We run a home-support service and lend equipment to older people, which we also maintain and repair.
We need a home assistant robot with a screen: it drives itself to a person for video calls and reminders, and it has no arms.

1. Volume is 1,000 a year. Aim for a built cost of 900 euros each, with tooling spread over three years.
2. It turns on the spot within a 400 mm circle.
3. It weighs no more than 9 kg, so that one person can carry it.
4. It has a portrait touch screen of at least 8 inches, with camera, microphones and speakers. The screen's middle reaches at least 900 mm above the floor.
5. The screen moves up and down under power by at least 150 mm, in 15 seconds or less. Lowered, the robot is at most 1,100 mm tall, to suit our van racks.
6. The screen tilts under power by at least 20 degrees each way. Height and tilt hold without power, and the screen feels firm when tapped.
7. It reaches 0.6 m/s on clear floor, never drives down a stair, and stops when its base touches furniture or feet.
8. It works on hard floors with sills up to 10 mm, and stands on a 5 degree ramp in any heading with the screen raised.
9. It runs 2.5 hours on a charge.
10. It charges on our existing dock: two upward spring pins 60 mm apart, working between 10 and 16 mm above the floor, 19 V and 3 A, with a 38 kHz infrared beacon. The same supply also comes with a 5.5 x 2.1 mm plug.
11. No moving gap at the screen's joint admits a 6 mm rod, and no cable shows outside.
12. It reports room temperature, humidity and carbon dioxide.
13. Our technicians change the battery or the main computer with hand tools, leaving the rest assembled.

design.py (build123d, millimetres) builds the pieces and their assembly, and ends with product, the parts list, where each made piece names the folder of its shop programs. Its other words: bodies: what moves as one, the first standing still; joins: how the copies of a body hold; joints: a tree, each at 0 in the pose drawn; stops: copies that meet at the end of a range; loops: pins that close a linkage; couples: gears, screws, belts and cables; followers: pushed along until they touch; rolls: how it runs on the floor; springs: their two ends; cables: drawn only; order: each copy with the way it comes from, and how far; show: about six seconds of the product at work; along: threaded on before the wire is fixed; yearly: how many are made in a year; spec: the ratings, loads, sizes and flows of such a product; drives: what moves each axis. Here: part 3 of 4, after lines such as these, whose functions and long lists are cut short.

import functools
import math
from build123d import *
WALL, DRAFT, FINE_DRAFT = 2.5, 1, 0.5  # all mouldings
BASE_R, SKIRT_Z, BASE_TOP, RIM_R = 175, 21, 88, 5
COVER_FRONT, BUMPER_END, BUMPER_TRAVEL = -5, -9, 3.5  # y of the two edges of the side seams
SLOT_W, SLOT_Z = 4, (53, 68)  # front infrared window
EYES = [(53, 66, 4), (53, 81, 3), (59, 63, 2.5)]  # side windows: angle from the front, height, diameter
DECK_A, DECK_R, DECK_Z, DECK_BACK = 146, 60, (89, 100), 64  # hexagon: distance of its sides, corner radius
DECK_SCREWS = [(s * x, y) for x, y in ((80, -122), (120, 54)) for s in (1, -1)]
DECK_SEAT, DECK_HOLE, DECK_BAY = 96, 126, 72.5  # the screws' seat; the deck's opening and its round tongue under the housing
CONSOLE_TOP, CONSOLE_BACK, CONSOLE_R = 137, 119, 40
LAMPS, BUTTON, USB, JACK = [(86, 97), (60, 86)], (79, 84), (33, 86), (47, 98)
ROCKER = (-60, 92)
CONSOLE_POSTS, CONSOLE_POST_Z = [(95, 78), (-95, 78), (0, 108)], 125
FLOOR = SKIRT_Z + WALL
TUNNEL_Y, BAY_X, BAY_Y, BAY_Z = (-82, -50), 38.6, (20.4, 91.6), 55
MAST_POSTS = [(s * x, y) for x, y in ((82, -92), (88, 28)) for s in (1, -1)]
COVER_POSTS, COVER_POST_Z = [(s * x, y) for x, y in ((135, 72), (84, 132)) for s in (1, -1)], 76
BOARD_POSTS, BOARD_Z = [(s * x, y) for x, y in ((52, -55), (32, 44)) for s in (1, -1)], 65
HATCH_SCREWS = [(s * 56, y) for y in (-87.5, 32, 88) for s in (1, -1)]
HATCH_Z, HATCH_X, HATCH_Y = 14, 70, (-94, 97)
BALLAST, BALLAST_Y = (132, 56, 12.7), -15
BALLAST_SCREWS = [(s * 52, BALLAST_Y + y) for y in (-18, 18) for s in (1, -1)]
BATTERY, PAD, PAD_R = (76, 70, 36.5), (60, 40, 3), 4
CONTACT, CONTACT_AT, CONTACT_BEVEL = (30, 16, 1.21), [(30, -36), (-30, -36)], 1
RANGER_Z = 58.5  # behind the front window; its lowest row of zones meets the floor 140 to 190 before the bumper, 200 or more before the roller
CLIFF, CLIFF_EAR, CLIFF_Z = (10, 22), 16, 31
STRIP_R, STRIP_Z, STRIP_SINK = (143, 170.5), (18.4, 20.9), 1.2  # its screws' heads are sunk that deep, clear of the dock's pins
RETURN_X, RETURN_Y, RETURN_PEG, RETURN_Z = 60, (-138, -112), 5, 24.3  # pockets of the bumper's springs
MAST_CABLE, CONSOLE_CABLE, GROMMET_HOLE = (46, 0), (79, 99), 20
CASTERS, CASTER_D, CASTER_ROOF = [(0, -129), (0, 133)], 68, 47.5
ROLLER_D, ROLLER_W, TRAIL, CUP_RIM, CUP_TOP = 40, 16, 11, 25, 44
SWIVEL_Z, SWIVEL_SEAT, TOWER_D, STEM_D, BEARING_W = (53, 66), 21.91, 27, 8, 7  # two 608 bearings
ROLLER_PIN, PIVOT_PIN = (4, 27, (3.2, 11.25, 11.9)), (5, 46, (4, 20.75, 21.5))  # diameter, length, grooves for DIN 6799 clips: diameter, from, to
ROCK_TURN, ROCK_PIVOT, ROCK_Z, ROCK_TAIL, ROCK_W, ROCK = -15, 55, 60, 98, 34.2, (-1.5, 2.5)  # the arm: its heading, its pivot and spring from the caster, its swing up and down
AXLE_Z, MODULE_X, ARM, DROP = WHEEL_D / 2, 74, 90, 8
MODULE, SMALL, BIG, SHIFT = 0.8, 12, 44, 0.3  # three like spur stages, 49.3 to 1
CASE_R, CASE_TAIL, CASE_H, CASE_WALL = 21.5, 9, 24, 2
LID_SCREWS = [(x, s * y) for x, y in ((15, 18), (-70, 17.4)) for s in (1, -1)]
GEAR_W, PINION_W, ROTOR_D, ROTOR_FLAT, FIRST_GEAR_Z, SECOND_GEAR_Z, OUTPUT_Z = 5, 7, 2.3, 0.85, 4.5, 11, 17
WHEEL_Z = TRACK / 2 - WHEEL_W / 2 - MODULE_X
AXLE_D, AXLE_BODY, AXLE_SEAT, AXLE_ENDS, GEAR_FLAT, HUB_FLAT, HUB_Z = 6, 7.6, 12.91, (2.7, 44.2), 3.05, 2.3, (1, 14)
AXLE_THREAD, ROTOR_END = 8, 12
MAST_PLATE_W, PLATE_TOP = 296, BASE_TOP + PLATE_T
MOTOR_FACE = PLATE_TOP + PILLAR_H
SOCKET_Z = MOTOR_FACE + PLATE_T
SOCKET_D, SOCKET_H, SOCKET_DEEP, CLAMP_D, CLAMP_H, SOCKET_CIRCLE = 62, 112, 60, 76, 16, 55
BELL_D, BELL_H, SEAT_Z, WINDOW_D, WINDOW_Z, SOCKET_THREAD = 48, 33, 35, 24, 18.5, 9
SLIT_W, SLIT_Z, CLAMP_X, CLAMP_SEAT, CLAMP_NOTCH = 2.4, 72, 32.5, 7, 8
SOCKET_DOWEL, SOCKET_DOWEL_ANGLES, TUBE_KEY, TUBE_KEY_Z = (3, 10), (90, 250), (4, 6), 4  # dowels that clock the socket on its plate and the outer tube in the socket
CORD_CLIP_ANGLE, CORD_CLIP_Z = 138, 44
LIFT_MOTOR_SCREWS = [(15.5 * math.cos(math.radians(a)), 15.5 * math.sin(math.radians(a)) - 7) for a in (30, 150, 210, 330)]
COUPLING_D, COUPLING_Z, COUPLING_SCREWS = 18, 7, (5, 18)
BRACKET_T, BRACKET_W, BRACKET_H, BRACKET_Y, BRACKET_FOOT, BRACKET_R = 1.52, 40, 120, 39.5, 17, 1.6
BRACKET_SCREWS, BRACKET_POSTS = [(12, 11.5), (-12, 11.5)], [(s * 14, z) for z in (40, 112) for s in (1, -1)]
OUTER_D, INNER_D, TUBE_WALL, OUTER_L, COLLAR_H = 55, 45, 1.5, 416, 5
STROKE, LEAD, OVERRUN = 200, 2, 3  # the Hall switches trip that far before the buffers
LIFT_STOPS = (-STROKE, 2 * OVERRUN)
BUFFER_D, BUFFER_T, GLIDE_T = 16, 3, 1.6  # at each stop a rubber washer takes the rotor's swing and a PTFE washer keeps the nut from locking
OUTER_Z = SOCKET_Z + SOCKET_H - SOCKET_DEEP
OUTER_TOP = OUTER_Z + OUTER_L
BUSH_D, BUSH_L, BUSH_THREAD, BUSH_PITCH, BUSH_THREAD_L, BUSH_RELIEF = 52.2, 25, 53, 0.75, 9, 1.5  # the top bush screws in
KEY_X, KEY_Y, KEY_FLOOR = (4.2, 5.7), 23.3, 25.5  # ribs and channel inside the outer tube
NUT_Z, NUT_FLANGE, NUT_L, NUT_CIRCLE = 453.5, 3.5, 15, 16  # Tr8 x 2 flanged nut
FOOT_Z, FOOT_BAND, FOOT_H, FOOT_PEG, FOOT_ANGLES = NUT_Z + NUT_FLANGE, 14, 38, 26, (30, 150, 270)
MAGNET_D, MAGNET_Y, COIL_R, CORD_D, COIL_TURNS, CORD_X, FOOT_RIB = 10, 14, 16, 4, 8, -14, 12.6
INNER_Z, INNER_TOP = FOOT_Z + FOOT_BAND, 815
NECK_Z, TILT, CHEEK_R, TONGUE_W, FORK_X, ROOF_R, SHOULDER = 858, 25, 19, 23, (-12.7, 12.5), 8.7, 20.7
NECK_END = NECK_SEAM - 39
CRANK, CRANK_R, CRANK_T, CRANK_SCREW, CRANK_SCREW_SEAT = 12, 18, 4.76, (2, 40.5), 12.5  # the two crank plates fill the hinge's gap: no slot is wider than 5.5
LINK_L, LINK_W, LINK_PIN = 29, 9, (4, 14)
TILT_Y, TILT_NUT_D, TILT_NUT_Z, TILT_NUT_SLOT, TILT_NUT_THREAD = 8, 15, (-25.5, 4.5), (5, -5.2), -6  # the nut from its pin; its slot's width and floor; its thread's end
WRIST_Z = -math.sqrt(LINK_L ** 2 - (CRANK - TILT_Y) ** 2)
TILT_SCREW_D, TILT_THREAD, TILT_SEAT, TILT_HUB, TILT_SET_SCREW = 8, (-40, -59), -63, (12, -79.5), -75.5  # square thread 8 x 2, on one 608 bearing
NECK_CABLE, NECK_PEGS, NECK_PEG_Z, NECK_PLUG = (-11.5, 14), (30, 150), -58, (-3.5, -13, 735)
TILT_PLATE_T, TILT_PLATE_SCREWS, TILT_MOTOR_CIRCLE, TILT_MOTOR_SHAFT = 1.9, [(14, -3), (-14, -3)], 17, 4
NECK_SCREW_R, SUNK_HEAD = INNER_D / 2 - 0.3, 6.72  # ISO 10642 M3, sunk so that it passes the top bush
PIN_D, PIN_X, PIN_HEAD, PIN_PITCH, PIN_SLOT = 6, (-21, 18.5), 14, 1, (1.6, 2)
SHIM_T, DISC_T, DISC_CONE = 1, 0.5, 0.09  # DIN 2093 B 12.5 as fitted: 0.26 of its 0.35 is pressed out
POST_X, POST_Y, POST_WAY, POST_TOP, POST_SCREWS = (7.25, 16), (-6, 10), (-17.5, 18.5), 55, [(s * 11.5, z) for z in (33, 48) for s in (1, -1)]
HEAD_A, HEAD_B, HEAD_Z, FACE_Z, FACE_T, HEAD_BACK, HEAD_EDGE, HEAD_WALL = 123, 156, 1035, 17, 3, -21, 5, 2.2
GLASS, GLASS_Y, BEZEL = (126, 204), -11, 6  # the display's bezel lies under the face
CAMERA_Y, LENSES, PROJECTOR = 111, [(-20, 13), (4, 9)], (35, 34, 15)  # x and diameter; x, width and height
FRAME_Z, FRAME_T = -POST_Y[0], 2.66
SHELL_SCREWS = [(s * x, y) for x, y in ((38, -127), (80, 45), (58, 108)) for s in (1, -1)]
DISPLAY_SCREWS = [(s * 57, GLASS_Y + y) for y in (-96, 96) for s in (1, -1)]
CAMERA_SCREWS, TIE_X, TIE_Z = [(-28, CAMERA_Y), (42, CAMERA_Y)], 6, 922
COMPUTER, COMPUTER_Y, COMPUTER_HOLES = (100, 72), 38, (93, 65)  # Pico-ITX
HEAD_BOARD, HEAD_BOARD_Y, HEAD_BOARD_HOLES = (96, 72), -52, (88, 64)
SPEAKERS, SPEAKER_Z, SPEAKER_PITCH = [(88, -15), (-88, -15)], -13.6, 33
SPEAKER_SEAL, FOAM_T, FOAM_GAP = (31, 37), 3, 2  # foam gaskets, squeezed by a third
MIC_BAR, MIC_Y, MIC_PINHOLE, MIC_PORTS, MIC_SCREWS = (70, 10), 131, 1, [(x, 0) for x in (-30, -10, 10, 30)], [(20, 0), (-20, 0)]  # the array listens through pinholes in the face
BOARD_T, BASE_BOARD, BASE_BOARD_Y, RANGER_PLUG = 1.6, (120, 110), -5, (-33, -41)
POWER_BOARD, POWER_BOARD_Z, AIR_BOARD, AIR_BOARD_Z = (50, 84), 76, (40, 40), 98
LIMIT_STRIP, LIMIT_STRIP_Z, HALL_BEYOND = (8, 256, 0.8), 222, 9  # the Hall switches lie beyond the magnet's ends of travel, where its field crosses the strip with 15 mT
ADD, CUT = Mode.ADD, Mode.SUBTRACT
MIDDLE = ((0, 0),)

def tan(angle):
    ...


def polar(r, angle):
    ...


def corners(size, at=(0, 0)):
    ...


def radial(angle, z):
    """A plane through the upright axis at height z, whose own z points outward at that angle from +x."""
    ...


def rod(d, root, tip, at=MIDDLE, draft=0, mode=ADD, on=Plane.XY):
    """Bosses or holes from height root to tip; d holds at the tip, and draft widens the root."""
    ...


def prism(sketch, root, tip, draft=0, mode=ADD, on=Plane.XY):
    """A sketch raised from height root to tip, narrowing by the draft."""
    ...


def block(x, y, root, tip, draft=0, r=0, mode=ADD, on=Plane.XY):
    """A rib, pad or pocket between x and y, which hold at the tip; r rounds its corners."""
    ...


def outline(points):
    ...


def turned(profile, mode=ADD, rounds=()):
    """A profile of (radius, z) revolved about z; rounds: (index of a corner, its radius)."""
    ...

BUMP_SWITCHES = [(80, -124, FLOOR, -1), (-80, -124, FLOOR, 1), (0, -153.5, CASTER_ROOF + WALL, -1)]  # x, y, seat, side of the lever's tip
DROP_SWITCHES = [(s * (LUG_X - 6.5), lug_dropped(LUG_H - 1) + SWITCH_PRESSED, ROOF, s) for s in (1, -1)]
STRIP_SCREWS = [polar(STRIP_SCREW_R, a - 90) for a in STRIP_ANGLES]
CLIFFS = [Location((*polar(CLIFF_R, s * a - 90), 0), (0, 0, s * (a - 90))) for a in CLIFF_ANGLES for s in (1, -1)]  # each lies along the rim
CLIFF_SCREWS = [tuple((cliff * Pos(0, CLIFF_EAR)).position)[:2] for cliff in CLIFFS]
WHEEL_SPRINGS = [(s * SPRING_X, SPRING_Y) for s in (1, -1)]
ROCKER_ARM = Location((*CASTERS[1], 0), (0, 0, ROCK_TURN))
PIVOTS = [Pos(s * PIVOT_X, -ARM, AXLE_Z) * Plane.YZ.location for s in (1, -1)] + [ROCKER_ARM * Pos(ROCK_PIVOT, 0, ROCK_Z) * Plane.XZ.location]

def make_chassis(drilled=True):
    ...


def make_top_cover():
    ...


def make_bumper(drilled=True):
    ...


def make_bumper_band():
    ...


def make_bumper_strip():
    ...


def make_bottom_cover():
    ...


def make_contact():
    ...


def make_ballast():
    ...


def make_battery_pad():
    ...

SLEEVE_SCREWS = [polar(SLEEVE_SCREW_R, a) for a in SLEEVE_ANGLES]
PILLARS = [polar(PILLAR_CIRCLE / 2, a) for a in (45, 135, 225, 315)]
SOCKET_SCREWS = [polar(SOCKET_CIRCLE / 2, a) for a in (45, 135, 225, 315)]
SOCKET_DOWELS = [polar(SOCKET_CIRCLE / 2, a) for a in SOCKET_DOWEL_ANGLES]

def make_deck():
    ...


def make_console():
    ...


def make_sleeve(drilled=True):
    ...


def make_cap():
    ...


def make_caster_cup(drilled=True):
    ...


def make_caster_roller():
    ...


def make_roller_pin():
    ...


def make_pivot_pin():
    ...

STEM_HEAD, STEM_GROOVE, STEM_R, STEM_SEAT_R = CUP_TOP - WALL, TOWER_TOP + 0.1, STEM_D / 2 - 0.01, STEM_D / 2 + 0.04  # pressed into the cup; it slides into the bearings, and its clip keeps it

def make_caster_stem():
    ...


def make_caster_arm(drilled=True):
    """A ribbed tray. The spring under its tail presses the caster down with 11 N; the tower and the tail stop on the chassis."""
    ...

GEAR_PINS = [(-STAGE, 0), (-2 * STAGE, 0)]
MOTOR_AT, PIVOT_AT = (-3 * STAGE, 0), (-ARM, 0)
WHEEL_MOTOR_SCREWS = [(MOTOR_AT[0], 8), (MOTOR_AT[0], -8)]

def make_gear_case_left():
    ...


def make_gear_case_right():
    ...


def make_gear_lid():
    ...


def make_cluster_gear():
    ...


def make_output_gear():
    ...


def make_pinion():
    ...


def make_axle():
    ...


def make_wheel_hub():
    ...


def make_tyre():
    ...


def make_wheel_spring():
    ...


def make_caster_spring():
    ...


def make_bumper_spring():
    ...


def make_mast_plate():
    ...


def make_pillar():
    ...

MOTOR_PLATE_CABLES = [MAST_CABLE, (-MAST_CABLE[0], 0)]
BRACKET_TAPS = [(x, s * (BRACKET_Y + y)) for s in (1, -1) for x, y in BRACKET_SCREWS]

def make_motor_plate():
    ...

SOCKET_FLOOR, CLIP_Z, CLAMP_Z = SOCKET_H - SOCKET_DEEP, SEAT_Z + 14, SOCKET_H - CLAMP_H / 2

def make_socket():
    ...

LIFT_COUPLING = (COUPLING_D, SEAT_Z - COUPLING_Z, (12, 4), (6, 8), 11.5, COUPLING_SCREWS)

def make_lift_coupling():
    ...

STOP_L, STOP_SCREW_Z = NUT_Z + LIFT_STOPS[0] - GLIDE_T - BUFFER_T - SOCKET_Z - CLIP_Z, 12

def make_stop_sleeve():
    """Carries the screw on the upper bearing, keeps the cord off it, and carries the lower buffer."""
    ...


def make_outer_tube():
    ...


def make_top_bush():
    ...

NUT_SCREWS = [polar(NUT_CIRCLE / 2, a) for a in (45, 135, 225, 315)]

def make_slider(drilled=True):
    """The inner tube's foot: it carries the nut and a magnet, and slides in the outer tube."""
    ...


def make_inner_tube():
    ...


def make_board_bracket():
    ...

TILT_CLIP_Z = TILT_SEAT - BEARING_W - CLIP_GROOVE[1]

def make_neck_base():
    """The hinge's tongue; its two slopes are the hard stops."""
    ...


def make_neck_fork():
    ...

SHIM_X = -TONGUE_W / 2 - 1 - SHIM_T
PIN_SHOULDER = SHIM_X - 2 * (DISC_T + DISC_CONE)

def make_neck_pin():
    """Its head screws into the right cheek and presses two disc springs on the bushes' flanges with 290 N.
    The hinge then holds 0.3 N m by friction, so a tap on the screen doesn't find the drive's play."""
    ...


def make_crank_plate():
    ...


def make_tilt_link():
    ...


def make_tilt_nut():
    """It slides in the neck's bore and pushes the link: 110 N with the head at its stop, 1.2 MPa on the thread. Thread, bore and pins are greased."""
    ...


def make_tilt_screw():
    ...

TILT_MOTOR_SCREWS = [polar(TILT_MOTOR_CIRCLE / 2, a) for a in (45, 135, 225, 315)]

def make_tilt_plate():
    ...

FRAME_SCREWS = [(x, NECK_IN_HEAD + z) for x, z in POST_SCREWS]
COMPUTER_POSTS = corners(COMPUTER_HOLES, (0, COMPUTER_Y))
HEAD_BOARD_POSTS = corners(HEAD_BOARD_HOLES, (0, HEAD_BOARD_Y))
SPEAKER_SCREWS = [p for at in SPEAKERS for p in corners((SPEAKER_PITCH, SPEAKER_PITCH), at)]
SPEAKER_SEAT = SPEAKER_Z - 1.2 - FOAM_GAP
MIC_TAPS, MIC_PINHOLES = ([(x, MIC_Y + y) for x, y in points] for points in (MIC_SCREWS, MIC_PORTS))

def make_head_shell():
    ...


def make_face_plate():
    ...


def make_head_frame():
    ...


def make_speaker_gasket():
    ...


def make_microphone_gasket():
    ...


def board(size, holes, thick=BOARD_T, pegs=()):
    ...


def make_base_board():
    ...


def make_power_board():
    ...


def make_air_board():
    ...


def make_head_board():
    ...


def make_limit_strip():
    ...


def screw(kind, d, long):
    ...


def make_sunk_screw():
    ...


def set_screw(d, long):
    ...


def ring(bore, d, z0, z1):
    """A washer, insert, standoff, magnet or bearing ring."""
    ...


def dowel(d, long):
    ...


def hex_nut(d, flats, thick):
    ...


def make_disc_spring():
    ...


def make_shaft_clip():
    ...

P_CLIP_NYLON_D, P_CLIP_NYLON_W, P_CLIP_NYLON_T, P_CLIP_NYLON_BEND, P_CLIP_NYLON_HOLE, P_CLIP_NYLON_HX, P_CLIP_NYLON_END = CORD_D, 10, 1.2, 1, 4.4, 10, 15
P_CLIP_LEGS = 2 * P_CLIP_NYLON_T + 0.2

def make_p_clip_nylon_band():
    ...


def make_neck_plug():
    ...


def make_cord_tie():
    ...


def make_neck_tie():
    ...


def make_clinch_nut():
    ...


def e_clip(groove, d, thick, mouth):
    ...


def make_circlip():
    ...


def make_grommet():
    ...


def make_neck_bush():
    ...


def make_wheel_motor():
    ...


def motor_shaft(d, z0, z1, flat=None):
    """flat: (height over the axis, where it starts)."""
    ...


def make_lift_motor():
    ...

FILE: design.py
def make_tilt_motor():
    with BuildPart() as motor:
        for d, z0, z1 in ((12, 0, 2), (22, -21.7, 0), (21.9, -53.7, -21.7), (20, -61.7, -53.7)):  # boss, gearbox, can, encoder
            rod(d, z0, z1)
        rod(TILT_MOTOR_SHAFT + 0.06, -4, 2, mode=CUT)
        rod(2.5, -4, 0, TILT_MOTOR_SCREWS, mode=CUT)
    return motor.part


SCREW_Z = SOCKET_Z + COUPLING_Z + LIFT_COUPLING[4]
SCREW_TOP = NUT_Z + NUT_L + LIFT_STOPS[1] + GLIDE_T + BUFFER_T
SCREW_L = SCREW_TOP - SCREW_Z


def make_lead_screw():
    with BuildPart() as part:
        add(dowel(8, SCREW_L))
        rod(4, SCREW_L - 10, SCREW_L, mode=CUT)
    return part.part


def make_lead_nut():
    with BuildPart() as nut:
        turned([(4.05, 0), (11, 0), (11, NUT_FLANGE), (5.1, NUT_FLANGE), (5.1, NUT_L), (4.05, NUT_L)])
        rod(3, 0, NUT_FLANGE, NUT_SCREWS, mode=CUT)
    return nut.part


COIL_Z = SOCKET_Z + SOCKET_FLOOR
COIL_L = FOOT_Z - COIL_Z


def make_coiled_cord():
    pitch = (COIL_L - CORD_D) / COIL_TURNS
    with BuildPart() as cord:
        with BuildLine() as way:
            Helix(pitch, COIL_L - CORD_D, COIL_R, (0, 0, CORD_D / 2))
        with BuildSketch(Plane(way.line @ 0, z_dir=way.line % 0)):
            Circle(CORD_D / 2)
        sweep(is_frenet=True)
    return cord.part


def make_switch_case():
    with BuildPart() as case:
        block((-9.9, 9.9), (-2.9, 7.3), 0, 6.4, r=0.4)
        for x in (-8, 0.8, 8):  # solder terminals
            block((x - 0.25, x + 0.25), (-9.3, -2.9), 1.6, 4.8)
        rod(2.35, 0, 6.4, [(-4.75, 0), (4.75, 0)], mode=CUT)
        rod(1.3, 1.3, 5.1, [SWITCH_HINGE[:2]], mode=CUT)
    return case.part


SWITCH_HINGE = (-8.6, 7.6, 3.2)


def make_switch_lever():
    with BuildPart() as lever:
        rod(1.2, 1.4, 5, [SWITCH_HINGE[:2]])
        block((0, 16), (-0.15, 0.15), -1.8, 1.8, on=Plane(Location(SWITCH_HINGE, (0, 0, 12.5))))
    return lever.part


def make_cliff_sensor():
    with BuildPart() as sensor:
        block((-CLIFF[0] / 2 + 0.2, CLIFF[0] / 2 - 0.2), (-CLIFF[1] / 2 + 0.2, CLIFF[1] / 2 - 0.2), SKIRT_Z + 0.5 - CLIFF_Z, 2, r=2)
        block((-3, 3), (0, CLIFF_EAR + 3), 0, 2, r=2)
        rod(2.4, 0, 2, [(0, CLIFF_EAR)], mode=CUT)
    return sensor.part


def make_dock_receiver():
    with BuildPart() as eye:
        block((-3, 3), (-3.5, 3.5), -5, 0, r=0.5)
        rod(3.9, 0, 2)
    return eye.part


def make_floor_ranger():
    with BuildPart() as ranger:
        block((-3.8, 3.8), (-4.5, 4.5), -3.5, 0, r=0.5)
        block((-3.2, 3.2), (-1.5, 1.5), 0, 2.4)
    return ranger.part


def make_battery():
    with BuildPart() as pack:
        block((-BATTERY[0] / 2, BATTERY[0] / 2), (-BATTERY[1] / 2, BATTERY[1] / 2), 0, BATTERY[2])
        fillet(pack.edges().filter_by(Axis.Y), 8)
    return pack.part


def make_lamp():
    with BuildPart() as lamp:
        turned([(0, 0), (2.9, 0), (2.9, 1), (2.5, 1), (2.5, 8.6), (0, 8.6)], rounds=[(4, 2.4)])
        block((-1.5, 1.5), (-0.25, 0.25), -4, 0)
    return lamp.part


def make_button():
    with BuildPart() as button:
        turned([(0, -14), (3, -14), (3, -10), (4, -10), (4, 0), (5, 0), (4.6, 1), (2.8, 1), (2.8, 1.6), (0, 1.6)])
    return button.part


def make_jack():
    with BuildPart() as jack:
        turned([(0, -13), (3.25, -13), (3.25, -8), (4, -8), (4, 0), (5, 0), (5, 2), (2.8, 2), (2.8, -7), (1, -7), (1, 0), (0, 0)])
    return jack.part


def snap_in(body, deep, bezel):
    """The body of a panel part, with its bezel and the two barbs that hold it under the panel."""
    block((-body[0] / 2, body[0] / 2), (-body[1] / 2, body[1] / 2), -deep, 0)
    block((-body[0] / 2 - 1, body[0] / 2 + 1), (-body[1] / 2 - 1.15, body[1] / 2 + 1.15), 0, bezel, r=1)
    reach = body[0] / 2
    prism(outline([(-reach - 0.6, -WALL), (-reach, -WALL - 4), (reach, -WALL - 4), (reach + 0.6, -WALL)]), -2, 2, on=Plane.XZ)


def make_usb_socket():
    with BuildPart() as usb:
        snap_in((14.8, 6.8), 16, 0.8)
        block((-6.25, 6.25), (-2.55, 2.55), -9, 1, mode=CUT)
        block((-5.5, 5.5), (0, 1.8), -9, 0)
    return usb.part


def make_main_switch():
    with BuildPart() as switch:
        snap_in((19, 12.7), 11, 2)
        block((-3.9, 3.9), (-2.4, 2.4), -17.1, -11)
        prism(outline([(-8, 2), (8, 2), (8, 5), (0, 3), (-8, 2.6)]), -5, 5, on=Plane.XZ)
    return switch.part


def make_display():
    with BuildPart() as display:
        block((-GLASS[0] / 2 - BEZEL, GLASS[0] / 2 + BEZEL), (-GLASS[1] / 2 - BEZEL, GLASS[1] / 2 + BEZEL), FRAME_Z + FRAME_T, FACE_Z, r=3)
        block((-GLASS[0] / 2, GLASS[0] / 2), (-GLASS[1] / 2, GLASS[1] / 2), FACE_Z, FACE_Z + FACE_T, r=4)
        rod(3, FRAME_Z + FRAME_T, FRAME_Z + FRAME_T + 5, [(x, y - GLASS_Y) for x, y in DISPLAY_SCREWS], mode=CUT)
    return display.part


def make_camera():
    back = FRAME_Z + FRAME_T
    with BuildPart() as camera:
        block((-34, 53), (-9, 9), back, FACE_Z - 0.5, r=2)
        block((PROJECTOR[0] - PROJECTOR[1] / 2, PROJECTOR[0] + PROJECTOR[1] / 2), (-PROJECTOR[2] / 2, PROJECTOR[2] / 2), back, FACE_Z + FACE_T - 0.2, r=4)
        for x, d in LENSES:
            rod(d, back, FACE_Z + FACE_T - 0.2, [(x, 0)])
            rod(d - 4, FACE_Z + FACE_T - 0.8, FACE_Z + FACE_T, [(x, 0)], mode=CUT)
        rod(3, back, back + 5, [(x, 0) for x, _ in CAMERA_SCREWS], mode=CUT)
    return camera.part


def make_computer():
    with BuildPart() as computer:
        add(board(COMPUTER, corners(COMPUTER_HOLES)))
        block((-25, 25), (-18, 22), BOARD_T, BOARD_T + 3)  # processor and heat sink
        for k in range(9):
            block((6 * k - 24.6, 6 * k - 23.4), (-18, 22), BOARD_T, BOARD_T + 13)
        for x in (-38, 38):  # radio modules
            block((x - 8, x + 8), (-12, 14), BOARD_T, BOARD_T + 3)
        block((-36, 36), (-35, -29), BOARD_T, BOARD_T + 6)  # plugs
    return computer.part


def make_microphone_array():
    back = FRAME_Z + FRAME_T
    with BuildPart() as array:
        block((-MIC_BAR[0] / 2, MIC_BAR[0] / 2), (-MIC_BAR[1] / 2, MIC_BAR[1] / 2), back, FACE_Z - FOAM_GAP, r=2)
        rod(1, FACE_Z - FOAM_GAP - 1.5, FACE_Z, MIC_PORTS, mode=CUT)
        rod(3, back, back + 5, MIC_SCREWS, mode=CUT)
    return array.part


def make_speaker():
    with BuildPart() as speaker:
        block((-20, 20), (-20, 20), 0, 0.8, r=3.5)
        turned([(0, -18), (15, -18), (15, -8), (16.5, -8), (18, 0), (18, 2), (16, 2), (5.5, -4), (0, -2.5)])
        rod(32, 0, 2, mode=CUT)
        rod(3.2, 0, 1, corners((SPEAKER_PITCH, SPEAKER_PITCH)), mode=CUT)
    return speaker.part


# ---------------------------------------------------------------- Places

FLIP = Rot(180, 0, 0)
MODULES = [Plane((s * MODULE_X, 0, AXLE_Z), x_dir=(0, 1, 0), z_dir=(s, 0, 0)).location for s in (1, -1)]  # left, right
ROLLER_AT = [Pos(x, y + TRAIL, ROLLER_D / 2) * Plane.YZ.location for x, y in CASTERS]
SWITCHES = BUMP_SWITCHES + DROP_SWITCHES
SWITCH_AT = [Pos(x, y, seat + 6.4) * FLIP if side > 0 else Pos(x, y, seat) * Rot(0, 0, 180) for x, y, seat, side in SWITCHES]
RECEIVERS = [(0, SLOT_Z[1] - SLOT_W / 2), (EYES[0][0], EYES[0][1]), (-EYES[0][0], EYES[0][1])]
SOCKET, NECK, HEAD = Pos(0, 0, SOCKET_Z), Pos(0, 0, NECK_Z), Pos(0, 0, HEAD_Z) * Plane.XZ.location
TILT_AXIS, SCREW_AXIS, WRIST = NECK * Plane.YZ.location, NECK * Pos(0, TILT_Y), NECK * Pos(0, TILT_Y, WRIST_Z)
CORD_CLIP = SOCKET * radial(CORD_CLIP_ANGLE, CORD_CLIP_Z).location * Pos(0, 0, SOCKET_D / 2) * Rot(0, 0, 90)
BRACKETS = [Rot(0, 0, turn) * Pos(0, BRACKET_Y, SOCKET_Z) for turn in (0, 180)]  # behind, in front
ON_BRACKET = [p * Plane((0, 0, 0), x_dir=(-1, 0, 0), z_dir=(0, 1, 0)).location for p in BRACKETS]
STANDOFF_AT = [ON_BRACKET[0] * Pos(x, z) for x, z in BRACKET_POSTS] + [ON_BRACKET[1] * Pos(x, z) for x, z in BRACKET_POSTS[2:]]
BEHIND_FRAME = HEAD * Pos(0, 0, FRAME_Z + FRAME_T) * Rot(0, 180, 0)
SECOND_TURN = 180 / SMALL  # tooth into gap, down the train
FIRST_TURN = SECOND_TURN - SECOND_TURN * BIG / SMALL
PINION_TURN = SECOND_TURN - FIRST_TURN * BIG / SMALL


def at(points, z, turn=Location(), on=Location()):
    return [on * Pos(x, y, z) * turn for x, y in points]


def in_modules(points, z, turn=Location()):
    return [p for module in MODULES for p in at(points, z, turn, module)]


def on_bumper(angle, z):
    """Inside the bumper's wall, that far round from the front."""
    return radial(angle - 90, z).location * Pos(0, 0, BASE_R - WALL - (z - SKIRT_Z) * tan(DRAFT) - 0.16)


def in_grooves(pins, groove, thick, turn):
    return [pin * Pos(0, 0, z) * Rot(0, 0, turn) for pin in pins for z in (groove[1], -groove[1] - thick)]


def copies(piece, places):
    return [place * piece for place in places]


if __name__ == "__main__":
    tapping, small_tapping, m3, cluster = screw("TAPPING", 2.9, 9.5), screw("TAPPING", 2.2, 9.5), screw("ISO7380", 3, 6), make_cluster_gear()
    assembly = Compound(children=[
        Location() * make_chassis(),  # Chassis-1
        Location() * make_top_cover(),  # Top cover-1
        Location() * make_bottom_cover(),  # Bottom cover-1
        Location() * make_bumper(),  # Bumper-1
        Location() * make_bumper_band(),  # Bumper band-1
        Location() * make_bumper_strip(),  # Bumper strip-1
        *copies(small_tapping, at(STRIP_SCREWS, STRIP_Z[0] + STRIP_SINK, FLIP)),  # Strip screw
        *copies(make_bumper_spring(), [Pos(s * RETURN_X, RETURN_Y[0] + RETURN_PEG, RETURN_Z) * Rot(-90, 0, 0) for s in (1, -1)]),  # Bumper spring
        *copies(make_dock_receiver(), [on_bumper(a, z) for a, z in RECEIVERS]),  # Dock receiver
        on_bumper(0, RANGER_Z) * make_floor_ranger(),  # Floor ranger-1
        *copies(make_switch_case(), SWITCH_AT),  # Microswitch
        *copies(make_switch_lever(), SWITCH_AT),  # Microswitch lever
        *copies(make_cliff_sensor(), [cliff * Pos(0, 0, CLIFF_Z) for cliff in CLIFFS]),  # Cliff sensor
        *copies(small_tapping, at(CLIFF_SCREWS, CLIFF_Z + 2)),  # Sensor screw
        *copies(ring(4, 5, -8, 0), at(MAST_POSTS, BASE_TOP - WALL)),  # Insert
        Pos(0, BALLAST_Y, FLOOR) * make_ballast(),  # Ballast-1
        *copies(screw("ISO7380", 4, 12), at(BALLAST_SCREWS, SKIRT_Z, FLIP)),  # Ballast screw
        Pos(0, sum(BAY_Y) / 2, HATCH_Z + WALL) * make_battery(),  # Battery-1
        Pos(0, sum(BAY_Y) / 2 - 8, HATCH_Z + WALL + BATTERY[2]) * make_battery_pad(),  # Battery pad-1
        *copies(make_contact(), at(CONTACT_AT, HATCH_Z - CONTACT[2])),  # Charge contact
        *copies(ring(0, 3, 0, 8), at(CONTACT_AT, HATCH_Z - CONTACT[2])),  # Contact stud
        *copies(hex_nut(3, 5.5, 2.4), at(CONTACT_AT, HATCH_Z + WALL)),  # Contact nut
        *copies(tapping, at(HATCH_SCREWS, SKIRT_Z - WALL, FLIP)),  # Bottom screw
        *copies(tapping, at(COVER_POSTS, COVER_POST_Z - 2, FLIP)),  # Cover screw
        Pos(0, BASE_BOARD_Y, BOARD_Z) * make_base_board(),  # Base board-1
        *copies(tapping, at(BOARD_POSTS, BOARD_Z + BOARD_T)),  # Base board screw
        *copies(make_caster_cup(), at(CASTERS, 0)),  # Caster cup
        *copies(make_caster_stem(), at(CASTERS, 0)),  # Caster stem
        *copies(ring(13, 22, 0, BEARING_W), [p for z in SWIVEL_Z for p in at(CASTERS, z)]),  # Caster bearing outer ring
        *copies(ring(8, 12.5, 0, BEARING_W), [p for z in SWIVEL_Z for p in at(CASTERS, z)]),  # Caster bearing inner ring
        *copies(ring(8.2, 12, SWIVEL_Z[0] + BEARING_W, SWIVEL_Z[1]), at(CASTERS, 0)),  # Caster spacer
        *copies(e_clip(6, 12, 0.7, 5.2), at(CASTERS, STEM_GROOVE)),  # Caster clip
        *copies(make_caster_roller(), ROLLER_AT),  # Caster roller
        *copies(make_roller_pin(), ROLLER_AT),  # Roller pin
        *copies(e_clip(3.2, 7, 0.6, 2.7), in_grooves(ROLLER_AT, ROLLER_PIN[2], 0.6, 90)),  # Roller clip
        ROCKER_ARM * make_caster_arm(),  # Caster arm-1
        ROCKER_ARM * Pos(ROCK_TAIL, 0, FLOOR) * make_caster_spring(),  # Caster spring-1
        MODULES[0] * make_gear_case_left(),  # Gear case left-1
        MODULES[1] * make_gear_case_right(),  # Gear case right-1
        *copies(make_gear_lid(), in_modules(MIDDLE, CASE_H)),  # Gear lid
        *copies(small_tapping, in_modules(LID_SCREWS, CASE_H + WALL)),  # Lid screw
        *copies(make_wheel_motor(), in_modules([MOTOR_AT], 0)),  # Wheel motor
        *copies(motor_shaft(ROTOR_D, -2.9, ROTOR_END, (ROTOR_FLAT, FIRST_GEAR_Z - 1)), in_modules([MOTOR_AT], 0, Rot(0, 0, PINION_TURN + 90))),  # Wheel motor shaft
        *copies(screw("ISO7380", 2.5, 5), in_modules(WHEEL_MOTOR_SCREWS, WALL)),  # Wheel motor screw
        *copies(make_pinion(), in_modules([MOTOR_AT], FIRST_GEAR_Z - 1, Rot(0, 0, PINION_TURN))),  # Pinion

        *copies(cluster, in_modules(GEAR_PINS[1:], FIRST_GEAR_Z, Rot(0, 0, FIRST_TURN))),  # Cluster gear
        *copies(cluster, in_modules(GEAR_PINS[:1], SECOND_GEAR_Z, Rot(0, 0, SECOND_TURN))),  # Cluster gear
        *copies(dowel(3, 24), in_modules(GEAR_PINS, 1.2)),  # Gear pin
        *copies(make_output_gear(), in_modules(MIDDLE, OUTPUT_Z)),  # Output gear
        *copies(make_axle(), MODULES),  # Axle
        *copies(ring(8.7, 13, 0, 5), in_modules(MIDDLE, WALL) + in_modules(MIDDLE, CASE_H)),  # Axle bearing outer ring
        *copies(ring(6, 8.2, 0, 5), in_modules(MIDDLE, WALL) + in_modules(MIDDLE, CASE_H)),  # Axle bearing inner ring
        *copies(make_wheel_hub(), in_modules(MIDDLE, WHEEL_Z)),  # Wheel hub
        *copies(make_tyre(), in_modules(MIDDLE, WHEEL_Z)),  # Tyre
        *copies(ring(3.2, 9, 0, 0.8), in_modules(MIDDLE, WHEEL_Z + HUB_Z[1])),  # Wheel washer
        *copies(screw("ISO4762", 3, 8), in_modules(MIDDLE, WHEEL_Z + HUB_Z[1] + 0.8)),  # Wheel screw
        *copies(make_pivot_pin(), PIVOTS),  # Pivot pin
        *copies(e_clip(4, 9, 0.7, 3.3), in_grooves(PIVOTS, PIVOT_PIN[2], 0.7, -90)),  # Pivot clip
        *copies(make_wheel_spring(), at(WHEEL_SPRINGS, AXLE_Z + CASE_R)),  # Wheel spring
        Location() * make_console(),  # Console-1
        *copies(tapping, at(CONSOLE_POSTS, CONSOLE_POST_Z - 2, FLIP)),  # Console screw
        *copies(make_lamp(), at(LAMPS, CONSOLE_TOP - WALL - 5)),  # Lamp
        Pos(*BUTTON, CONSOLE_TOP) * make_button(),  # Button-1
        Pos(*JACK, CONSOLE_TOP) * make_jack(),  # Charging socket-1
        *copies(hex_nut(8, 13, 4), at([BUTTON, JACK], CONSOLE_TOP - WALL - 4)),  # Panel nut
        Pos(*USB, CONSOLE_TOP) * make_usb_socket(),  # USB socket-1
        Pos(*ROCKER, CONSOLE_TOP) * make_main_switch(),  # Main switch-1
        Location() * make_deck(),  # Deck-1
        *copies(screw("ISO4762", 3, 8), at(DECK_SCREWS, DECK_SEAT)),  # Deck screw
        Location() * make_sleeve(),  # Housing sleeve-1
        *copies(tapping, at(SLEEVE_SCREWS, DECK_Z[1] - WALL, FLIP)),  # Sleeve screw
        Location() * make_cap(),  # Housing cap-1
        Pos(0, 0, BASE_TOP) * make_mast_plate(),  # Mast plate-1
        *copies(screw("ISO7380", 4, 12), at(MAST_POSTS, PLATE_TOP)),  # Mast plate screw
        *copies(make_pillar(), at(PILLARS, PLATE_TOP)),  # Pillar
        *copies(screw("ISO4762", 5, 12), at(PILLARS, BASE_TOP, FLIP) + at(PILLARS, SOCKET_Z)),  # Pillar screw
        Pos(0, 0, MOTOR_FACE) * make_motor_plate(),  # Motor plate-1
        *copies(make_grommet(), at([MAST_CABLE], BASE_TOP) + at(MOTOR_PLATE_CABLES, MOTOR_FACE)),  # Grommet
        Pos(0, 0, MOTOR_FACE) * make_lift_motor(),  # Lift motor-1
        Pos(0, 0, MOTOR_FACE) * motor_shaft(6, -5.9, 21, (2.5, 9)),  # Lift motor shaft-1
        *copies(screw("ISO4762", 3, 6), at(LIFT_MOTOR_SCREWS, SOCKET_Z)),  # Lift motor screw
        SOCKET * make_socket(),  # Mast socket-1
        *copies(dowel(*SOCKET_DOWEL), at(SOCKET_DOWELS, MOTOR_FACE)),  # Socket dowel
        radial(-90, OUTER_Z + TUBE_KEY_Z).location * Pos(0, 0, OUTER_D / 2 - TUBE_WALL + 0.1) * dowel(*TUBE_KEY),  # Tube key-1
        *copies(screw("ISO4762", 4, 10), at(SOCKET_SCREWS, MOTOR_FACE, FLIP)),  # Socket screw
        SOCKET * Pos(CLAMP_X, -CLAMP_SEAT, CLAMP_Z) * Rot(90, 0, 0) * screw("ISO4762", 4, 20),  # Clamp screw-1
        *copies(ring(13, 22, 0, 7), [SOCKET * Pos(0, 0, SEAT_Z + z) for z in (0, 7)]),  # Screw bearing outer ring
        *copies(ring(8, 12.5, 0, 7), [SOCKET * Pos(0, 0, SEAT_Z + z) for z in (0, 7)]),  # Screw bearing inner ring
        SOCKET * Pos(0, 0, CLIP_Z) * make_circlip(),  # Circlip-1
        SOCKET * Pos(0, 0, COUPLING_Z) * make_lift_coupling(),  # Lift coupling-1
        *copies(set_screw(3, 6), [radial(0, SOCKET_Z + COUPLING_Z + z).location * Pos(0, 0, r + 6) for z, r in zip(COUPLING_SCREWS, (2.5, 4))]),  # Coupling set screw
        Pos(0, 0, SCREW_Z) * make_lead_screw(),  # Lead screw-1
        Pos(0, 0, NUT_Z) * make_lead_nut(),  # Lead nut-1
        SOCKET * Pos(0, 0, CLIP_Z) * make_stop_sleeve(),  # Stop sleeve-1
        radial(0, SOCKET_Z + CLIP_Z + STOP_SCREW_Z).location * Pos(0, 0, 8) * set_screw(4, 4),  # Sleeve set screw-1
        *copies(ring(8, BUFFER_D, 0, BUFFER_T), [Pos(0, 0, z) for z in (SOCKET_Z + CLIP_Z + STOP_L, SCREW_TOP - BUFFER_T)]),  # Stop buffer
        *copies(ring(8.4, BUFFER_D, 0, GLIDE_T), [Pos(0, 0, z) for z in (NUT_Z + LIFT_STOPS[0] - GLIDE_T, NUT_Z + NUT_L)]),  # Stop glide
        Pos(0, 0, SCREW_TOP) * ring(4.3, 12, 0, 1),  # Stop washer-1
        Pos(0, 0, SCREW_TOP + 1) * screw("ISO4762", 4, 8),  # Stop screw-1
        Pos(0, 0, FOOT_Z) * make_slider(),  # Slider-1
        *copies(screw("ISO4762", 3, 6), at(NUT_SCREWS, FOOT_Z + 3)),  # Nut screw
        Pos(0, MAGNET_Y, FOOT_Z) * ring(0, MAGNET_D, 0, 3),  # Magnet-1
        *copies(tapping, [radial(a, FOOT_Z + FOOT_PEG).location * Pos(0, 0, INNER_D / 2) for a in FOOT_ANGLES]),  # Slider screw
        Pos(0, 0, COIL_Z) * Rot(0, 0, 180) * make_coiled_cord(),  # Coiled cord-1
        Pos(CORD_X, 0, FOOT_Z + 3) * make_cord_tie(),  # Cord tie-1
        CORD_CLIP * Pos(-P_CLIP_NYLON_HX, 0) * make_p_clip_nylon_band(),  # Cord clip-1
        CORD_CLIP * Pos(0, 0, P_CLIP_LEGS) * ring(4.3, 9, 0, 0.8),  # Cord clip washer-1
        CORD_CLIP * Pos(0, 0, P_CLIP_LEGS + 0.8) * screw("ISO7380", 4, 10),  # Cord clip screw-1
        Pos(NECK_PLUG) * make_neck_plug(),  # Neck plug-1
        Pos(0, 0, OUTER_Z) * make_outer_tube(),  # Outer tube-1
        Pos(0, KEY_FLOOR, LIMIT_STRIP_Z + LIMIT_STRIP[1] / 2) * Plane.XZ.location * make_limit_strip(),  # Limit strip-1
        Pos(0, 0, OUTER_TOP) * make_top_bush(),  # Top bush-1
        Pos(0, 0, INNER_Z) * make_inner_tube(),  # Inner tube-1
        *copies(make_board_bracket(), BRACKETS),  # Board bracket
        *copies(m3, at(BRACKET_TAPS, SOCKET_Z + BRACKET_T)),  # Bracket screw
        *copies(ring(3, 4.2, 0, 6), STANDOFF_AT),  # Bracket standoff
        ON_BRACKET[0] * Pos(0, POWER_BOARD_Z, 6) * make_power_board(),  # Power board-1
        ON_BRACKET[1] * Pos(0, AIR_BOARD_Z, 6) * make_air_board(),  # Air sensor board-1
        *copies(m3, [p * Pos(0, 0, 6 + BOARD_T) for p in STANDOFF_AT]),  # Housing board screw
        NECK * make_neck_base(),  # Neck base-1
        *copies(make_sunk_screw(), [radial(a, NECK_Z + NECK_PEG_Z).location * Pos(0, 0, NECK_SCREW_R) for a in NECK_PEGS]),  # Neck screw
        *copies(make_neck_bush(), [TILT_AXIS * turn * Pos(0, 0, TONGUE_W / 2) for turn in (Location(), FLIP)]),  # Neck bush
        NECK * make_neck_fork(),  # Neck fork-1
        TILT_AXIS * make_neck_pin(),  # Neck pin-1
        TILT_AXIS * Pos(0, 0, SHIM_X) * ring(6.05, 12, 0, SHIM_T),  # Friction washer-1
        *copies(make_disc_spring(), [TILT_AXIS * Pos(0, 0, (SHIM_X + PIN_SHOULDER) / 2) * turn for turn in (Location(), FLIP)]),  # Friction spring
        *copies(make_crank_plate(), [TILT_AXIS * Pos(0, 0, x) for x in (POST_X[0] - CRANK_T, -POST_X[0])]),  # Crank plate
        *copies(screw("ISO4762", 3, 10), [TILT_AXIS * Pos(*CRANK_SCREW) * turn * Pos(0, 0, CRANK_SCREW_SEAT) for turn in (Location(), FLIP)]),  # Crank screw
        *copies(dowel(*LINK_PIN), at([(CRANK, 0), (TILT_Y, WRIST_Z)], -LINK_PIN[1] / 2, on=TILT_AXIS)),  # Link pin
        WRIST * Plane.YZ.location * Pos(0, 0, -CRANK_T / 2) * Rot(0, 0, -math.degrees(math.asin((CRANK - TILT_Y) / LINK_L))) * make_tilt_link(),  # Tilt link-1
        WRIST * make_tilt_nut(),  # Tilt nut-1
        SCREW_AXIS * make_tilt_screw(),  # Tilt screw-1
        SCREW_AXIS * Pos(0, 0, TILT_SEAT - BEARING_W) * ring(13, 22, 0, BEARING_W),  # Tilt bearing outer ring-1
        SCREW_AXIS * Pos(0, 0, TILT_SEAT - BEARING_W) * ring(8, 12.5, 0, BEARING_W),  # Tilt bearing inner ring-1
        SCREW_AXIS * Pos(0, 0, TILT_SEAT) * make_shaft_clip(),  # Tilt screw clip-1
        SCREW_AXIS * Pos(0, 0, TILT_CLIP_Z + 0.1) * make_circlip(),  # Circlip-2
        SCREW_AXIS * radial(90, TILT_SET_SCREW).location * Pos(0, 0, 5.5) * set_screw(3, 4),  # Tilt set screw-1
        NECK * Pos(0, 0, NECK_END - TILT_PLATE_T) * make_tilt_plate(),  # Tilt motor plate-1
        *copies(m3, at(TILT_PLATE_SCREWS, NECK_END - TILT_PLATE_T, FLIP, NECK)),  # Tilt plate screw
        SCREW_AXIS * Pos(0, 0, NECK_END - TILT_PLATE_T) * make_tilt_motor(),  # Tilt motor-1
        SCREW_AXIS * Pos(0, 0, NECK_END - TILT_PLATE_T) * Rot(0, 0, 90) * motor_shaft(TILT_MOTOR_SHAFT, -3.9, 12, (1.5, 4)),  # Tilt motor shaft-1
        *copies(screw("ISO7380", 2.5, 5), at(TILT_MOTOR_SCREWS, NECK_END, on=SCREW_AXIS)),  # Tilt motor screw
        HEAD * Pos(0, 0, FRAME_Z) * make_head_frame(),  # Head frame-1
        Pos(0, 0, TIE_Z) * make_neck_tie(),  # Neck tie-1
        *copies(screw("ISO7380", 4, 12), at(FRAME_SCREWS, FRAME_Z + FRAME_T, on=HEAD)),  # Frame screw
        *copies(make_clinch_nut(), at(SHELL_SCREWS, FRAME_Z + FRAME_T, on=HEAD)),  # Clinch nut
        *copies(ring(3, 4.2, 0, 8), at(COMPUTER_POSTS + HEAD_BOARD_POSTS, 0, on=BEHIND_FRAME)),  # Frame standoff
        HEAD * Pos(0, GLASS_Y) * make_display(),  # Touch display-1
        HEAD * Pos(0, CAMERA_Y) * make_camera(),  # Depth camera-1
        *copies(m3, at(DISPLAY_SCREWS + CAMERA_SCREWS + MIC_TAPS, FRAME_Z, FLIP, HEAD)),  # Display screw
        BEHIND_FRAME * Pos(0, COMPUTER_Y, 8) * make_computer(),  # Computer-1
        BEHIND_FRAME * Pos(0, HEAD_BOARD_Y, 8) * make_head_board(),  # Head board-1
        *copies(m3, at(COMPUTER_POSTS + HEAD_BOARD_POSTS, 8 + BOARD_T, on=BEHIND_FRAME)),  # Head board screw
        HEAD * make_head_shell(),  # Head shell-1
        *copies(screw("ISO7380", 3, 8), at(SHELL_SCREWS, FRAME_Z - 2, FLIP, HEAD)),  # Shell screw
        *copies(make_speaker(), at(SPEAKERS, SPEAKER_Z + 0.8, FLIP, HEAD)),  # Speaker
        *copies(screw("TAPPING", 2.2, 6.5), at(SPEAKER_SCREWS, SPEAKER_Z + 0.8, on=HEAD)),  # Speaker screw
        *copies(make_speaker_gasket(), at(SPEAKERS, SPEAKER_SEAT, on=HEAD)),  # Speaker gasket
        HEAD * Pos(0, MIC_Y) * make_microphone_array(),  # Microphone array-1
        HEAD * Pos(0, MIC_Y, FACE_Z - FOAM_GAP) * make_microphone_gasket(),  # Microphone gasket-1
        HEAD * make_face_plate(),  # Face-1
    ])


# ---------------------------------------------------------------- Product

WHITE, GREY, PAINT = "#e9e7e2 plastic", "dark grey plastic", "#e9e7e2 paint"
AL, STEEL, TURNING_STEEL, POM = "aluminium 6061-T6", "mild steel S235", "free-cutting steel 11SMnPb30", "acetal (POM)"
X, Y, Z, BACK_X, FRONT, DOWN = [1, 0, 0], [0, 1, 0], [0, 0, 1], [-1, 0, 0], [0, -1, 0], [0, 0, -1]
MADE = {
    "Chassis": ("ABS", GREY), "Top cover": ("ABS", WHITE), "Bottom cover": ("ABS", GREY), "Bumper": ("ABS", WHITE), "Bumper band": ("rubber EPDM", "black rubber"),
    "Bumper strip": ("ABS", GREY), "Bumper spring": ("spring steel", "steel"), "Ballast": (STEEL, "zinc steel"), "Battery pad": ("foam", "black foam"), "Charge contact": ("brass C260", "nickel"),
    "Caster cup": ("PA6", "black plastic"), "Caster stem": (TURNING_STEEL, "zinc steel"), "Caster roller": (POM, "light grey plastic"), "Roller pin": (TURNING_STEEL, "zinc steel"),
    "Caster arm": ("PA6-GF30", "black plastic"), "Caster spring": ("spring steel", "steel"), "Pivot pin": (TURNING_STEEL, "zinc steel"),
    "Gear case left": ("ABS", "black plastic"), "Gear case right": ("ABS", "black plastic"), "Gear lid": ("ABS", "black plastic"), "Pinion": ("PA6", "black plastic"),
    "Cluster gear": (POM, "white plastic"), "Output gear": ("PA6", "ivory plastic"), "Axle": (TURNING_STEEL, "steel"), "Wheel hub": ("PA6", GREY), "Tyre": ("rubber NR", "black rubber"),
    "Wheel spring": ("spring steel", "steel"), "Console": ("ABS", WHITE), "Deck": ("ABS", WHITE), "Housing sleeve": ("ABS", WHITE), "Housing cap": ("ABS", WHITE),
    "Mast plate": (STEEL, "zinc steel"), "Pillar": (AL, "aluminium"), "Motor plate": (STEEL, "zinc steel"), "Mast socket": (AL, "aluminium"), "Lift coupling": (AL, "aluminium"),
    "Stop sleeve": (AL, "aluminium"), "Slider": (POM, "white plastic"), "Outer tube": ("aluminium 6063-T6", PAINT), "Top bush": (POM, WHITE), "Inner tube": ("aluminium 6063-T6", PAINT),
    "Board bracket": ("aluminium 5052-H32", "aluminium"), "Neck base": (AL, PAINT), "Neck fork": (AL, PAINT), "Neck pin": ("steel C45", "zinc steel"), "Crank plate": ("aluminium 5052-H32", "black anodised aluminium"),
    "Tilt link": ("phosphor bronze", "bronze"), "Tilt nut": (POM, "white plastic"), "Tilt screw": (TURNING_STEEL, "steel"), "Tilt motor plate": ("aluminium 5052-H32", "aluminium"),
    "Head frame": ("aluminium 5052-H32", "aluminium"), "Head shell": ("PC-ABS", WHITE), "Face": ("acrylic", "#08080a plastic"), "Speaker gasket": ("foam", "black foam"), "Microphone gasket": ("foam", "black foam"),
    **{name: ("FR4", "green") for name in ("Base board", "Power board", "Air sensor board", "Head board", "Limit strip")}}
# Set screws, the screws of motors, wheels, neck, cranks and stop washer, and the neck pin go in with medium threadlocker.
STANDARD = {
    "TAPPING 2.9x9.5": ["Bottom screw", "Cover screw", "Base board screw", "Console screw", "Sleeve screw", "Slider screw"],
    "TAPPING 2.2x9.5": ["Strip screw", "Sensor screw", "Lid screw"], "TAPPING 2.2x6.5": ["Speaker screw"],
    "ISO7380 M3x6": ["Bracket screw", "Housing board screw", "Tilt plate screw", "Display screw", "Head board screw"], "ISO7380 M3x8": ["Shell screw"],
    "ISO7380 M4x10": ["Cord clip screw"], "ISO7089 M4": ["Cord clip washer"], "ISO7380 M4x12": ["Ballast screw", "Mast plate screw", "Frame screw"],
    "ISO7380 M2.5x5": ["Wheel motor screw", "Tilt motor screw"], "ISO4762 M3x6": ["Lift motor screw", "Nut screw"], "ISO4762 M3x8": ["Wheel screw", "Deck screw"], "ISO4762 M3x10": ["Crank screw"],
    "ISO4762 M4x8": ["Stop screw"], "ISO4762 M4x10": ["Socket screw"], "ISO4762 M4x20": ["Clamp screw"], "ISO4762 M5x12": ["Pillar screw"],
    "ISO4026 M3x4": ["Tilt set screw"], "ISO4026 M3x6": ["Coupling set screw"], "ISO4026 M4x4": ["Sleeve set screw"], "ISO10642 M3x8": ["Neck screw"],
    "INSERT M4x8": ["Insert"], "STUD M3x8": ["Contact stud"], "ISO4032 M3": ["Contact nut"], "DIN6799 6": ["Caster clip"], "DIN6799 4": ["Pivot clip"], "DIN6799 3.2": ["Roller clip"], "CLINCH M3": ["Clinch nut"],
    "STANDOFF M3x6": ["Bracket standoff"], "STANDOFF M3x8": ["Frame standoff"], "ISO2338 3x24": ["Gear pin"], "ISO2338 4x14": ["Link pin"], "ISO2338 4x6": ["Tube key"], "ISO2338 3x10": ["Socket dowel"],
    "MAGNET 10x3": ["Magnet"], "JACK 5.5x2.1": ["Charging socket"],
    **{f"BEARING {size}": [f"{name} bearing {side} ring" for name in names for side in ("outer", "inner")] for size, names in ((686, ["Axle"]), (608, ["Screw", "Caster", "Tilt"]))}}


def threads(d, pitch, points, z0, z1, male=False):
    return [{"male": male, "d": d, "pitch": pitch, "from": [x, y, z0], "to": [x, y, z1]} for x, y in points]


def unit(name, material, finish, grams, **more):
    return {"bought": name, "material": material, "finish": finish, "grams": grams, **more}


WHEEL_MOTOR = "small brushed DC motor 385, 12 V, 9500 rpm, 0.008 N m, with D shaft and Hall encoder"
LIFT_MOTOR = "gear motor 37 mm, 12 V, 600 rpm, 0.06 N m, encoder"
TILT_MOTOR = "planetary gear motor 22 mm, 12 V, 200 rpm, 0.14 N m, encoder"
MICROSWITCH = "lever microswitch 20 x 10 x 6.4 with gold contacts, 30 V 0.1 A"
LEAD_SCREW = "lead screw Tr8 x 2, rolled, one end tapped M4, with flanged nut"
CABLE_TIE = unit("cable tie 2.5 x 100, nylon, 80 N", "pa66", "natural white nylon", 0.3, flexible=True)
UNITS = {
    "Wheel motor": unit(WHEEL_MOTOR, "steel", "zinc steel", 82, threads=threads(2.5, 0.45, [(0, 8), (0, -8)], 0, -3)), "Wheel motor shaft": unit(WHEEL_MOTOR, "steel", "steel", 0.5),
    "Lift motor": unit(LIFT_MOTOR, "steel", "zinc steel", 159, threads=threads(3, 0.5, LIFT_MOTOR_SCREWS, 0, -4)), "Lift motor shaft": unit(LIFT_MOTOR, "steel", "steel", 7),
    "Tilt motor": unit(TILT_MOTOR, "steel", "zinc steel", 78, threads=threads(2.5, 0.45, TILT_MOTOR_SCREWS, 0, -4)), "Tilt motor shaft": unit(TILT_MOTOR, "steel", "steel", 1.5),
    "Lead screw": unit(LEAD_SCREW, "stainless steel 304", "stainless steel", 91, threads=threads(4, 0.7, MIDDLE, SCREW_L, SCREW_L - 10)),
    "Lead nut": unit(LEAD_SCREW, "brass", "brass", 12, threads=threads(3, 0.5, NUT_SCREWS, NUT_FLANGE, 0)),
    "Microswitch": unit(MICROSWITCH, "pbt", "black plastic", 1.6), "Microswitch lever": unit(MICROSWITCH, "stainless steel 301", "stainless steel", 0.15),
    "Cliff sensor": unit("infrared reflective cliff sensor 3.3 V 20 mA", "PC", "black plastic", 3), "Dock receiver": unit("infrared receiver module 38 kHz 3.3 V", "epoxy", "black plastic", 0.5),
    "Floor ranger": unit("multi-zone time-of-flight ranging module, 8 x 8 zones over 45 degrees, I2C, 3.3 V 100 mA", "FR4 and epoxy", "black plastic", 0.6),
    "Battery": unit("lithium-ion battery pack 4S2P 14.8 V 4.4 Ah with protection board, charge control, thermistor and socket", "lithium-ion cells", "blue plastic", 390),
    "Lamp": {"bought": "LED 5", "finish": "#40ff70 plastic"}, "Button": unit("panel push button 8 mm, momentary, 24 V 0.5 A", "brass", "dark grey plastic", 3, threads=threads(8, 1, MIDDLE, 0, -10, True)),
    "Panel nut": unit("thin panel nut M8x1, hexagon 13, 4 thick, brass", "brass", "nickel", 3.3, threads=threads(8, 1, MIDDLE, 0, 4)),
    "Friction washer": unit("hardened support washer DIN 988 6 x 12 x 1", "spring steel", "steel", 0.65),
    "Friction spring": unit("disc spring DIN 2093 B, 12.5 x 6.2 x 0.5, drawn as pressed to 293 N", "spring steel 51CrV4", "phosphated, dark grey", 0.36),
    "Tilt screw clip": unit("shaft circlip DIN 471 8 x 0.8, groove 7.6 x 0.9", "spring steel", "blackened spring steel", 0.2),
    "Stop buffer": unit("rubber washer 8 x 16 x 3, NBR 70 Shore A", "rubber NBR", "black rubber", 0.6), "Stop glide": unit("PTFE washer 8.4 x 16 x 1.6", "PTFE", "white plastic", 0.5),
    "Cord clip": unit("nylon P-clip 4 mm, 10 wide, M4, black", "pa6", "black plastic", 0.55, flexible=True),
    "Neck plug": unit("keyed wire-to-wire plug pair Micro-Fit 3.0, 2 x 2, 5 A", "pa66", "black plastic", 2),
    "Cord tie": CABLE_TIE, "Neck tie": CABLE_TIE,
    "USB socket": unit("USB A panel socket, snap-in, 5 V 1 A outlet", "pa66", "black plastic", 3),
    "Main switch": unit("snap-in rocker switch 21 x 15, on-off, 24 V DC 10 A", "pa66", "black plastic", 4),
    "Caster spacer": unit("spacer sleeve for M8, 8.2 x 12 x 6, polyamide", "PA6", "white plastic", 0.4),
    "Wheel washer": unit("large or penny washer ISO7093 M3, 9 x 0.8, zinc steel", "mild steel", "zinc steel", 0.35),
    "Stop washer": unit("large or penny washer ISO7093 M4, 12 x 1, zinc steel", "mild steel", "zinc steel", 0.77),
    "Circlip": unit("bore circlip DIN 472 22 x 1, groove 23 x 1.1", "spring steel", "blackened spring steel", 1),
    "Grommet": unit("snap-in nylon grommet (snap bushing) for a 20 mm hole, 3 mm panel", "pa66", "black plastic", 0.9),
    "Neck bush": unit("flanged plain bush 6 x 8 x 4, flange 12, plastic", "filled pa6 with solid lubricant", "dark grey plastic", 0.2),
    "Coiled cord": unit("coiled cord with a TPU sheath, 2 x 0.5 and 2 x 0.14 mm2", "copper cores in TPU", "black rubber", 22),
    "Touch display": unit("8.9 inch touch display module 1200 x 1920 with cover glass, 5 V 3 W", "glass", "#0c0c12 plastic", 230,
                          threads=threads(3, 0.5, [(x, y - GLASS_Y) for x, y in DISPLAY_SCREWS], FRAME_Z + FRAME_T, FRAME_Z + FRAME_T + 5)),
    "Depth camera": unit("3D depth camera module with colour camera and infrared projector, USB 5 V 2 W", "aluminium", "#1c2030 plastic", 35,
                         threads=threads(3, 0.5, [(x, 0) for x, _ in CAMERA_SCREWS], FRAME_Z + FRAME_T, FRAME_Z + FRAME_T + 5)),
    "Computer": unit("Pico-ITX computer with heat sink, dual-core 2.4 GHz, Wi-Fi, Bluetooth, two mesh radios, accelerometer, gyroscope and compass, 5 V 7 W", "FR4 and aluminium", "green", 95),
    "Speaker": unit("square loudspeaker 40 mm with four ears, 4 ohm 3 W", "zinc steel", "black", 44),
    "Microphone array": unit("USB microphone array, four MEMS microphones with beam forming and echo cancelling, 5 V 0.5 W", "FR4 and PC", "black plastic", 6,
                             threads=threads(3, 0.5, MIC_SCREWS, FRAME_Z + FRAME_T, FRAME_Z + FRAME_T + 5))}
pieces = {name: {"folder": name.lower().replace(" ", "_"), "material": material, "finish": finish} for name, (material, finish) in MADE.items()}
pieces |= {name: {"bought": size} for size, names in STANDARD.items() for name in names} | UNITS
pieces["Deck screw"]["finish"] = "blackened steel"
pieces["Top bush"]["threads"] = threads(BUSH_THREAD, BUSH_PITCH, MIDDLE, -BUSH_THREAD_L, -BUSH_RELIEF, True)
pieces["Outer tube"]["threads"] = threads(BUSH_THREAD, BUSH_PITCH, MIDDLE, OUTER_L, OUTER_L - BUSH_THREAD_L - 2)
for name, male, ends in (("Neck pin", True, [[0, 0, x] for x in (PIN_X[0], PIN_SHOULDER)]), ("Neck fork", False, [[x, 0, 0] for x in (-INNER_D / 2, FORK_X[0])])):
    pieces[name]["threads"] = [{"male": male, "d": PIN_HEAD, "pitch": PIN_PITCH, "from": ends[0], "to": ends[1]}]


def some(name, *numbers):
    """Copies of a piece: the first so many, or from one number to another."""
    first, last = numbers if len(numbers) == 2 else (1, numbers[0])
    return [f"{name}-{k}" for k in range(first, last + 1)]


def put(names, way=None, travel=30, **more):
    return {"put": [names] if isinstance(names, str) else names, **({"from": list(way), "travel": travel} if way else {}), **more}


def group(name, *steps):
    return {"group": name, "steps": list(steps)}


def bearing(name, k):
    return [f"{name} bearing outer ring-{k}", f"{name} bearing inner ring-{k}"]


def hinge(name, on, moves, point, axis, **more):
    return {"name": name, "type": "hinge", "on": on, "moves": moves, "at": list(point), "axis": axis, **more}


def outward(angle):
    return [*polar(1, angle), 0]


bodies = {
    "base": [],
    "bumper": ["Bumper-1", "Bumper band-1", "Bumper strip-1", *some("Strip screw", 6), *some("Dock receiver", 3), "Floor ranger-1"],
    "caster arm": ["Caster arm-1", "Caster bearing outer ring-2", "Caster bearing outer ring-4"],
    "lift screw": ["Lift motor shaft-1", "Lift coupling-1", *some("Coupling set screw", 2), "Lead screw-1", "Stop sleeve-1", "Sleeve set screw-1", "Stop washer-1", "Stop screw-1", *some("Screw bearing inner ring", 2),
                   *some("Stop buffer", 2), "Stop glide-1"],
    "mast": ["Inner tube-1", "Slider-1", "Lead nut-1", *some("Nut screw", 4), "Stop glide-2", "Magnet-1", "Cord tie-1", "Neck plug-1", *some("Slider screw", 3), "Neck base-1", *some("Neck screw", 2), *some("Neck bush", 2),
             "Tilt bearing outer ring-1", "Circlip-2", "Tilt motor plate-1", *some("Tilt plate screw", 2), "Tilt motor-1", *some("Tilt motor screw", 4)],
    "tilt screw": ["Tilt screw-1", "Tilt bearing inner ring-1", "Tilt screw clip-1", "Tilt set screw-1", "Tilt motor shaft-1"],
    "tilt nut": ["Tilt nut-1", "Link pin-2"],
    "tilt link": ["Tilt link-1"],
    "head": ["Neck fork-1", "Neck pin-1", "Friction washer-1", *some("Friction spring", 2), *some("Crank plate", 2), *some("Crank screw", 2), "Link pin-1", "Microphone array-1", "Microphone gasket-1",
             "Head frame-1", "Neck tie-1", *some("Frame screw", 4), *some("Clinch nut", 6), *some("Frame standoff", 8), "Touch display-1", "Depth camera-1",
             *some("Display screw", 8), "Computer-1", "Head board-1", *some("Head board screw", 8), "Head shell-1", *some("Shell screw", 6), *some("Speaker", 2), *some("Speaker screw", 8), *some("Speaker gasket", 2), "Face-1"]}
joints = [
    {"name": "lift", "type": "slide", "on": "base", "moves": "mast", "at": [0, 0, OUTER_TOP], "axis": Z, "range": list(LIFT_STOPS)},
    hinge("lift screw", "base", "lift screw", (0, 0, SOCKET_Z + SEAT_Z), Z),
    hinge("tilt", "mast", "head", (0, 0, NECK_Z), X, range=[-TILT, TILT]),
    {"name": "tilt nut", "type": "slide", "on": "mast", "moves": "tilt nut", "at": list(WRIST.position), "axis": Z},
    hinge("tilt link", "tilt nut", "tilt link", WRIST.position, X),
    hinge("tilt screw", "mast", "tilt screw", (0, TILT_Y, NECK_Z + TILT_SEAT), Z),
    hinge("rear suspension", "base", "caster arm", PIVOTS[2].position, outward(ROCK_TURN - 90), range=list(ROCK), lifted=True),
    {"name": "bumper", "type": "slide", "on": "base", "moves": "bumper", "at": [0, RETURN_Y[0], RETURN_Z], "axis": Y, "range": [0, BUMPER_TRAVEL]}]
couples = [{"follows": "lift screw", "drive": "lift", "ratio": -360 / LEAD, "between": ["Lead screw-1", "Lead nut-1"], "unit": True},
           {"follows": "tilt screw", "drive": "tilt nut", "ratio": -360 / LEAD, "between": ["Tilt screw-1", "Tilt nut-1"]}]
loops = [{"between": ["tilt link", "head"], "at": [0, CRANK, NECK_Z], "axis": X}]
stops = [{"joint": "lift", "at": LIFT_STOPS[1], "between": ["Stop glide-2", "Stop buffer-2"]}, {"joint": "lift", "at": LIFT_STOPS[0], "between": ["Lead nut-1", "Stop glide-1"]},
         *[{"joint": "rear suspension", "at": a, "between": ["Caster arm-1", "Chassis-1"]} for a in ROCK],
         *[{"joint": "tilt", "at": a, "between": ["Neck fork-1", "Neck base-1"]} for a in (-TILT, TILT)],
         {"joint": "bumper", "at": 0, "between": ["Bumper strip-1", "Chassis-1"]}, {"joint": "bumper", "at": BUMPER_TRAVEL, "between": ["Bumper-1", "Chassis-1"]}]
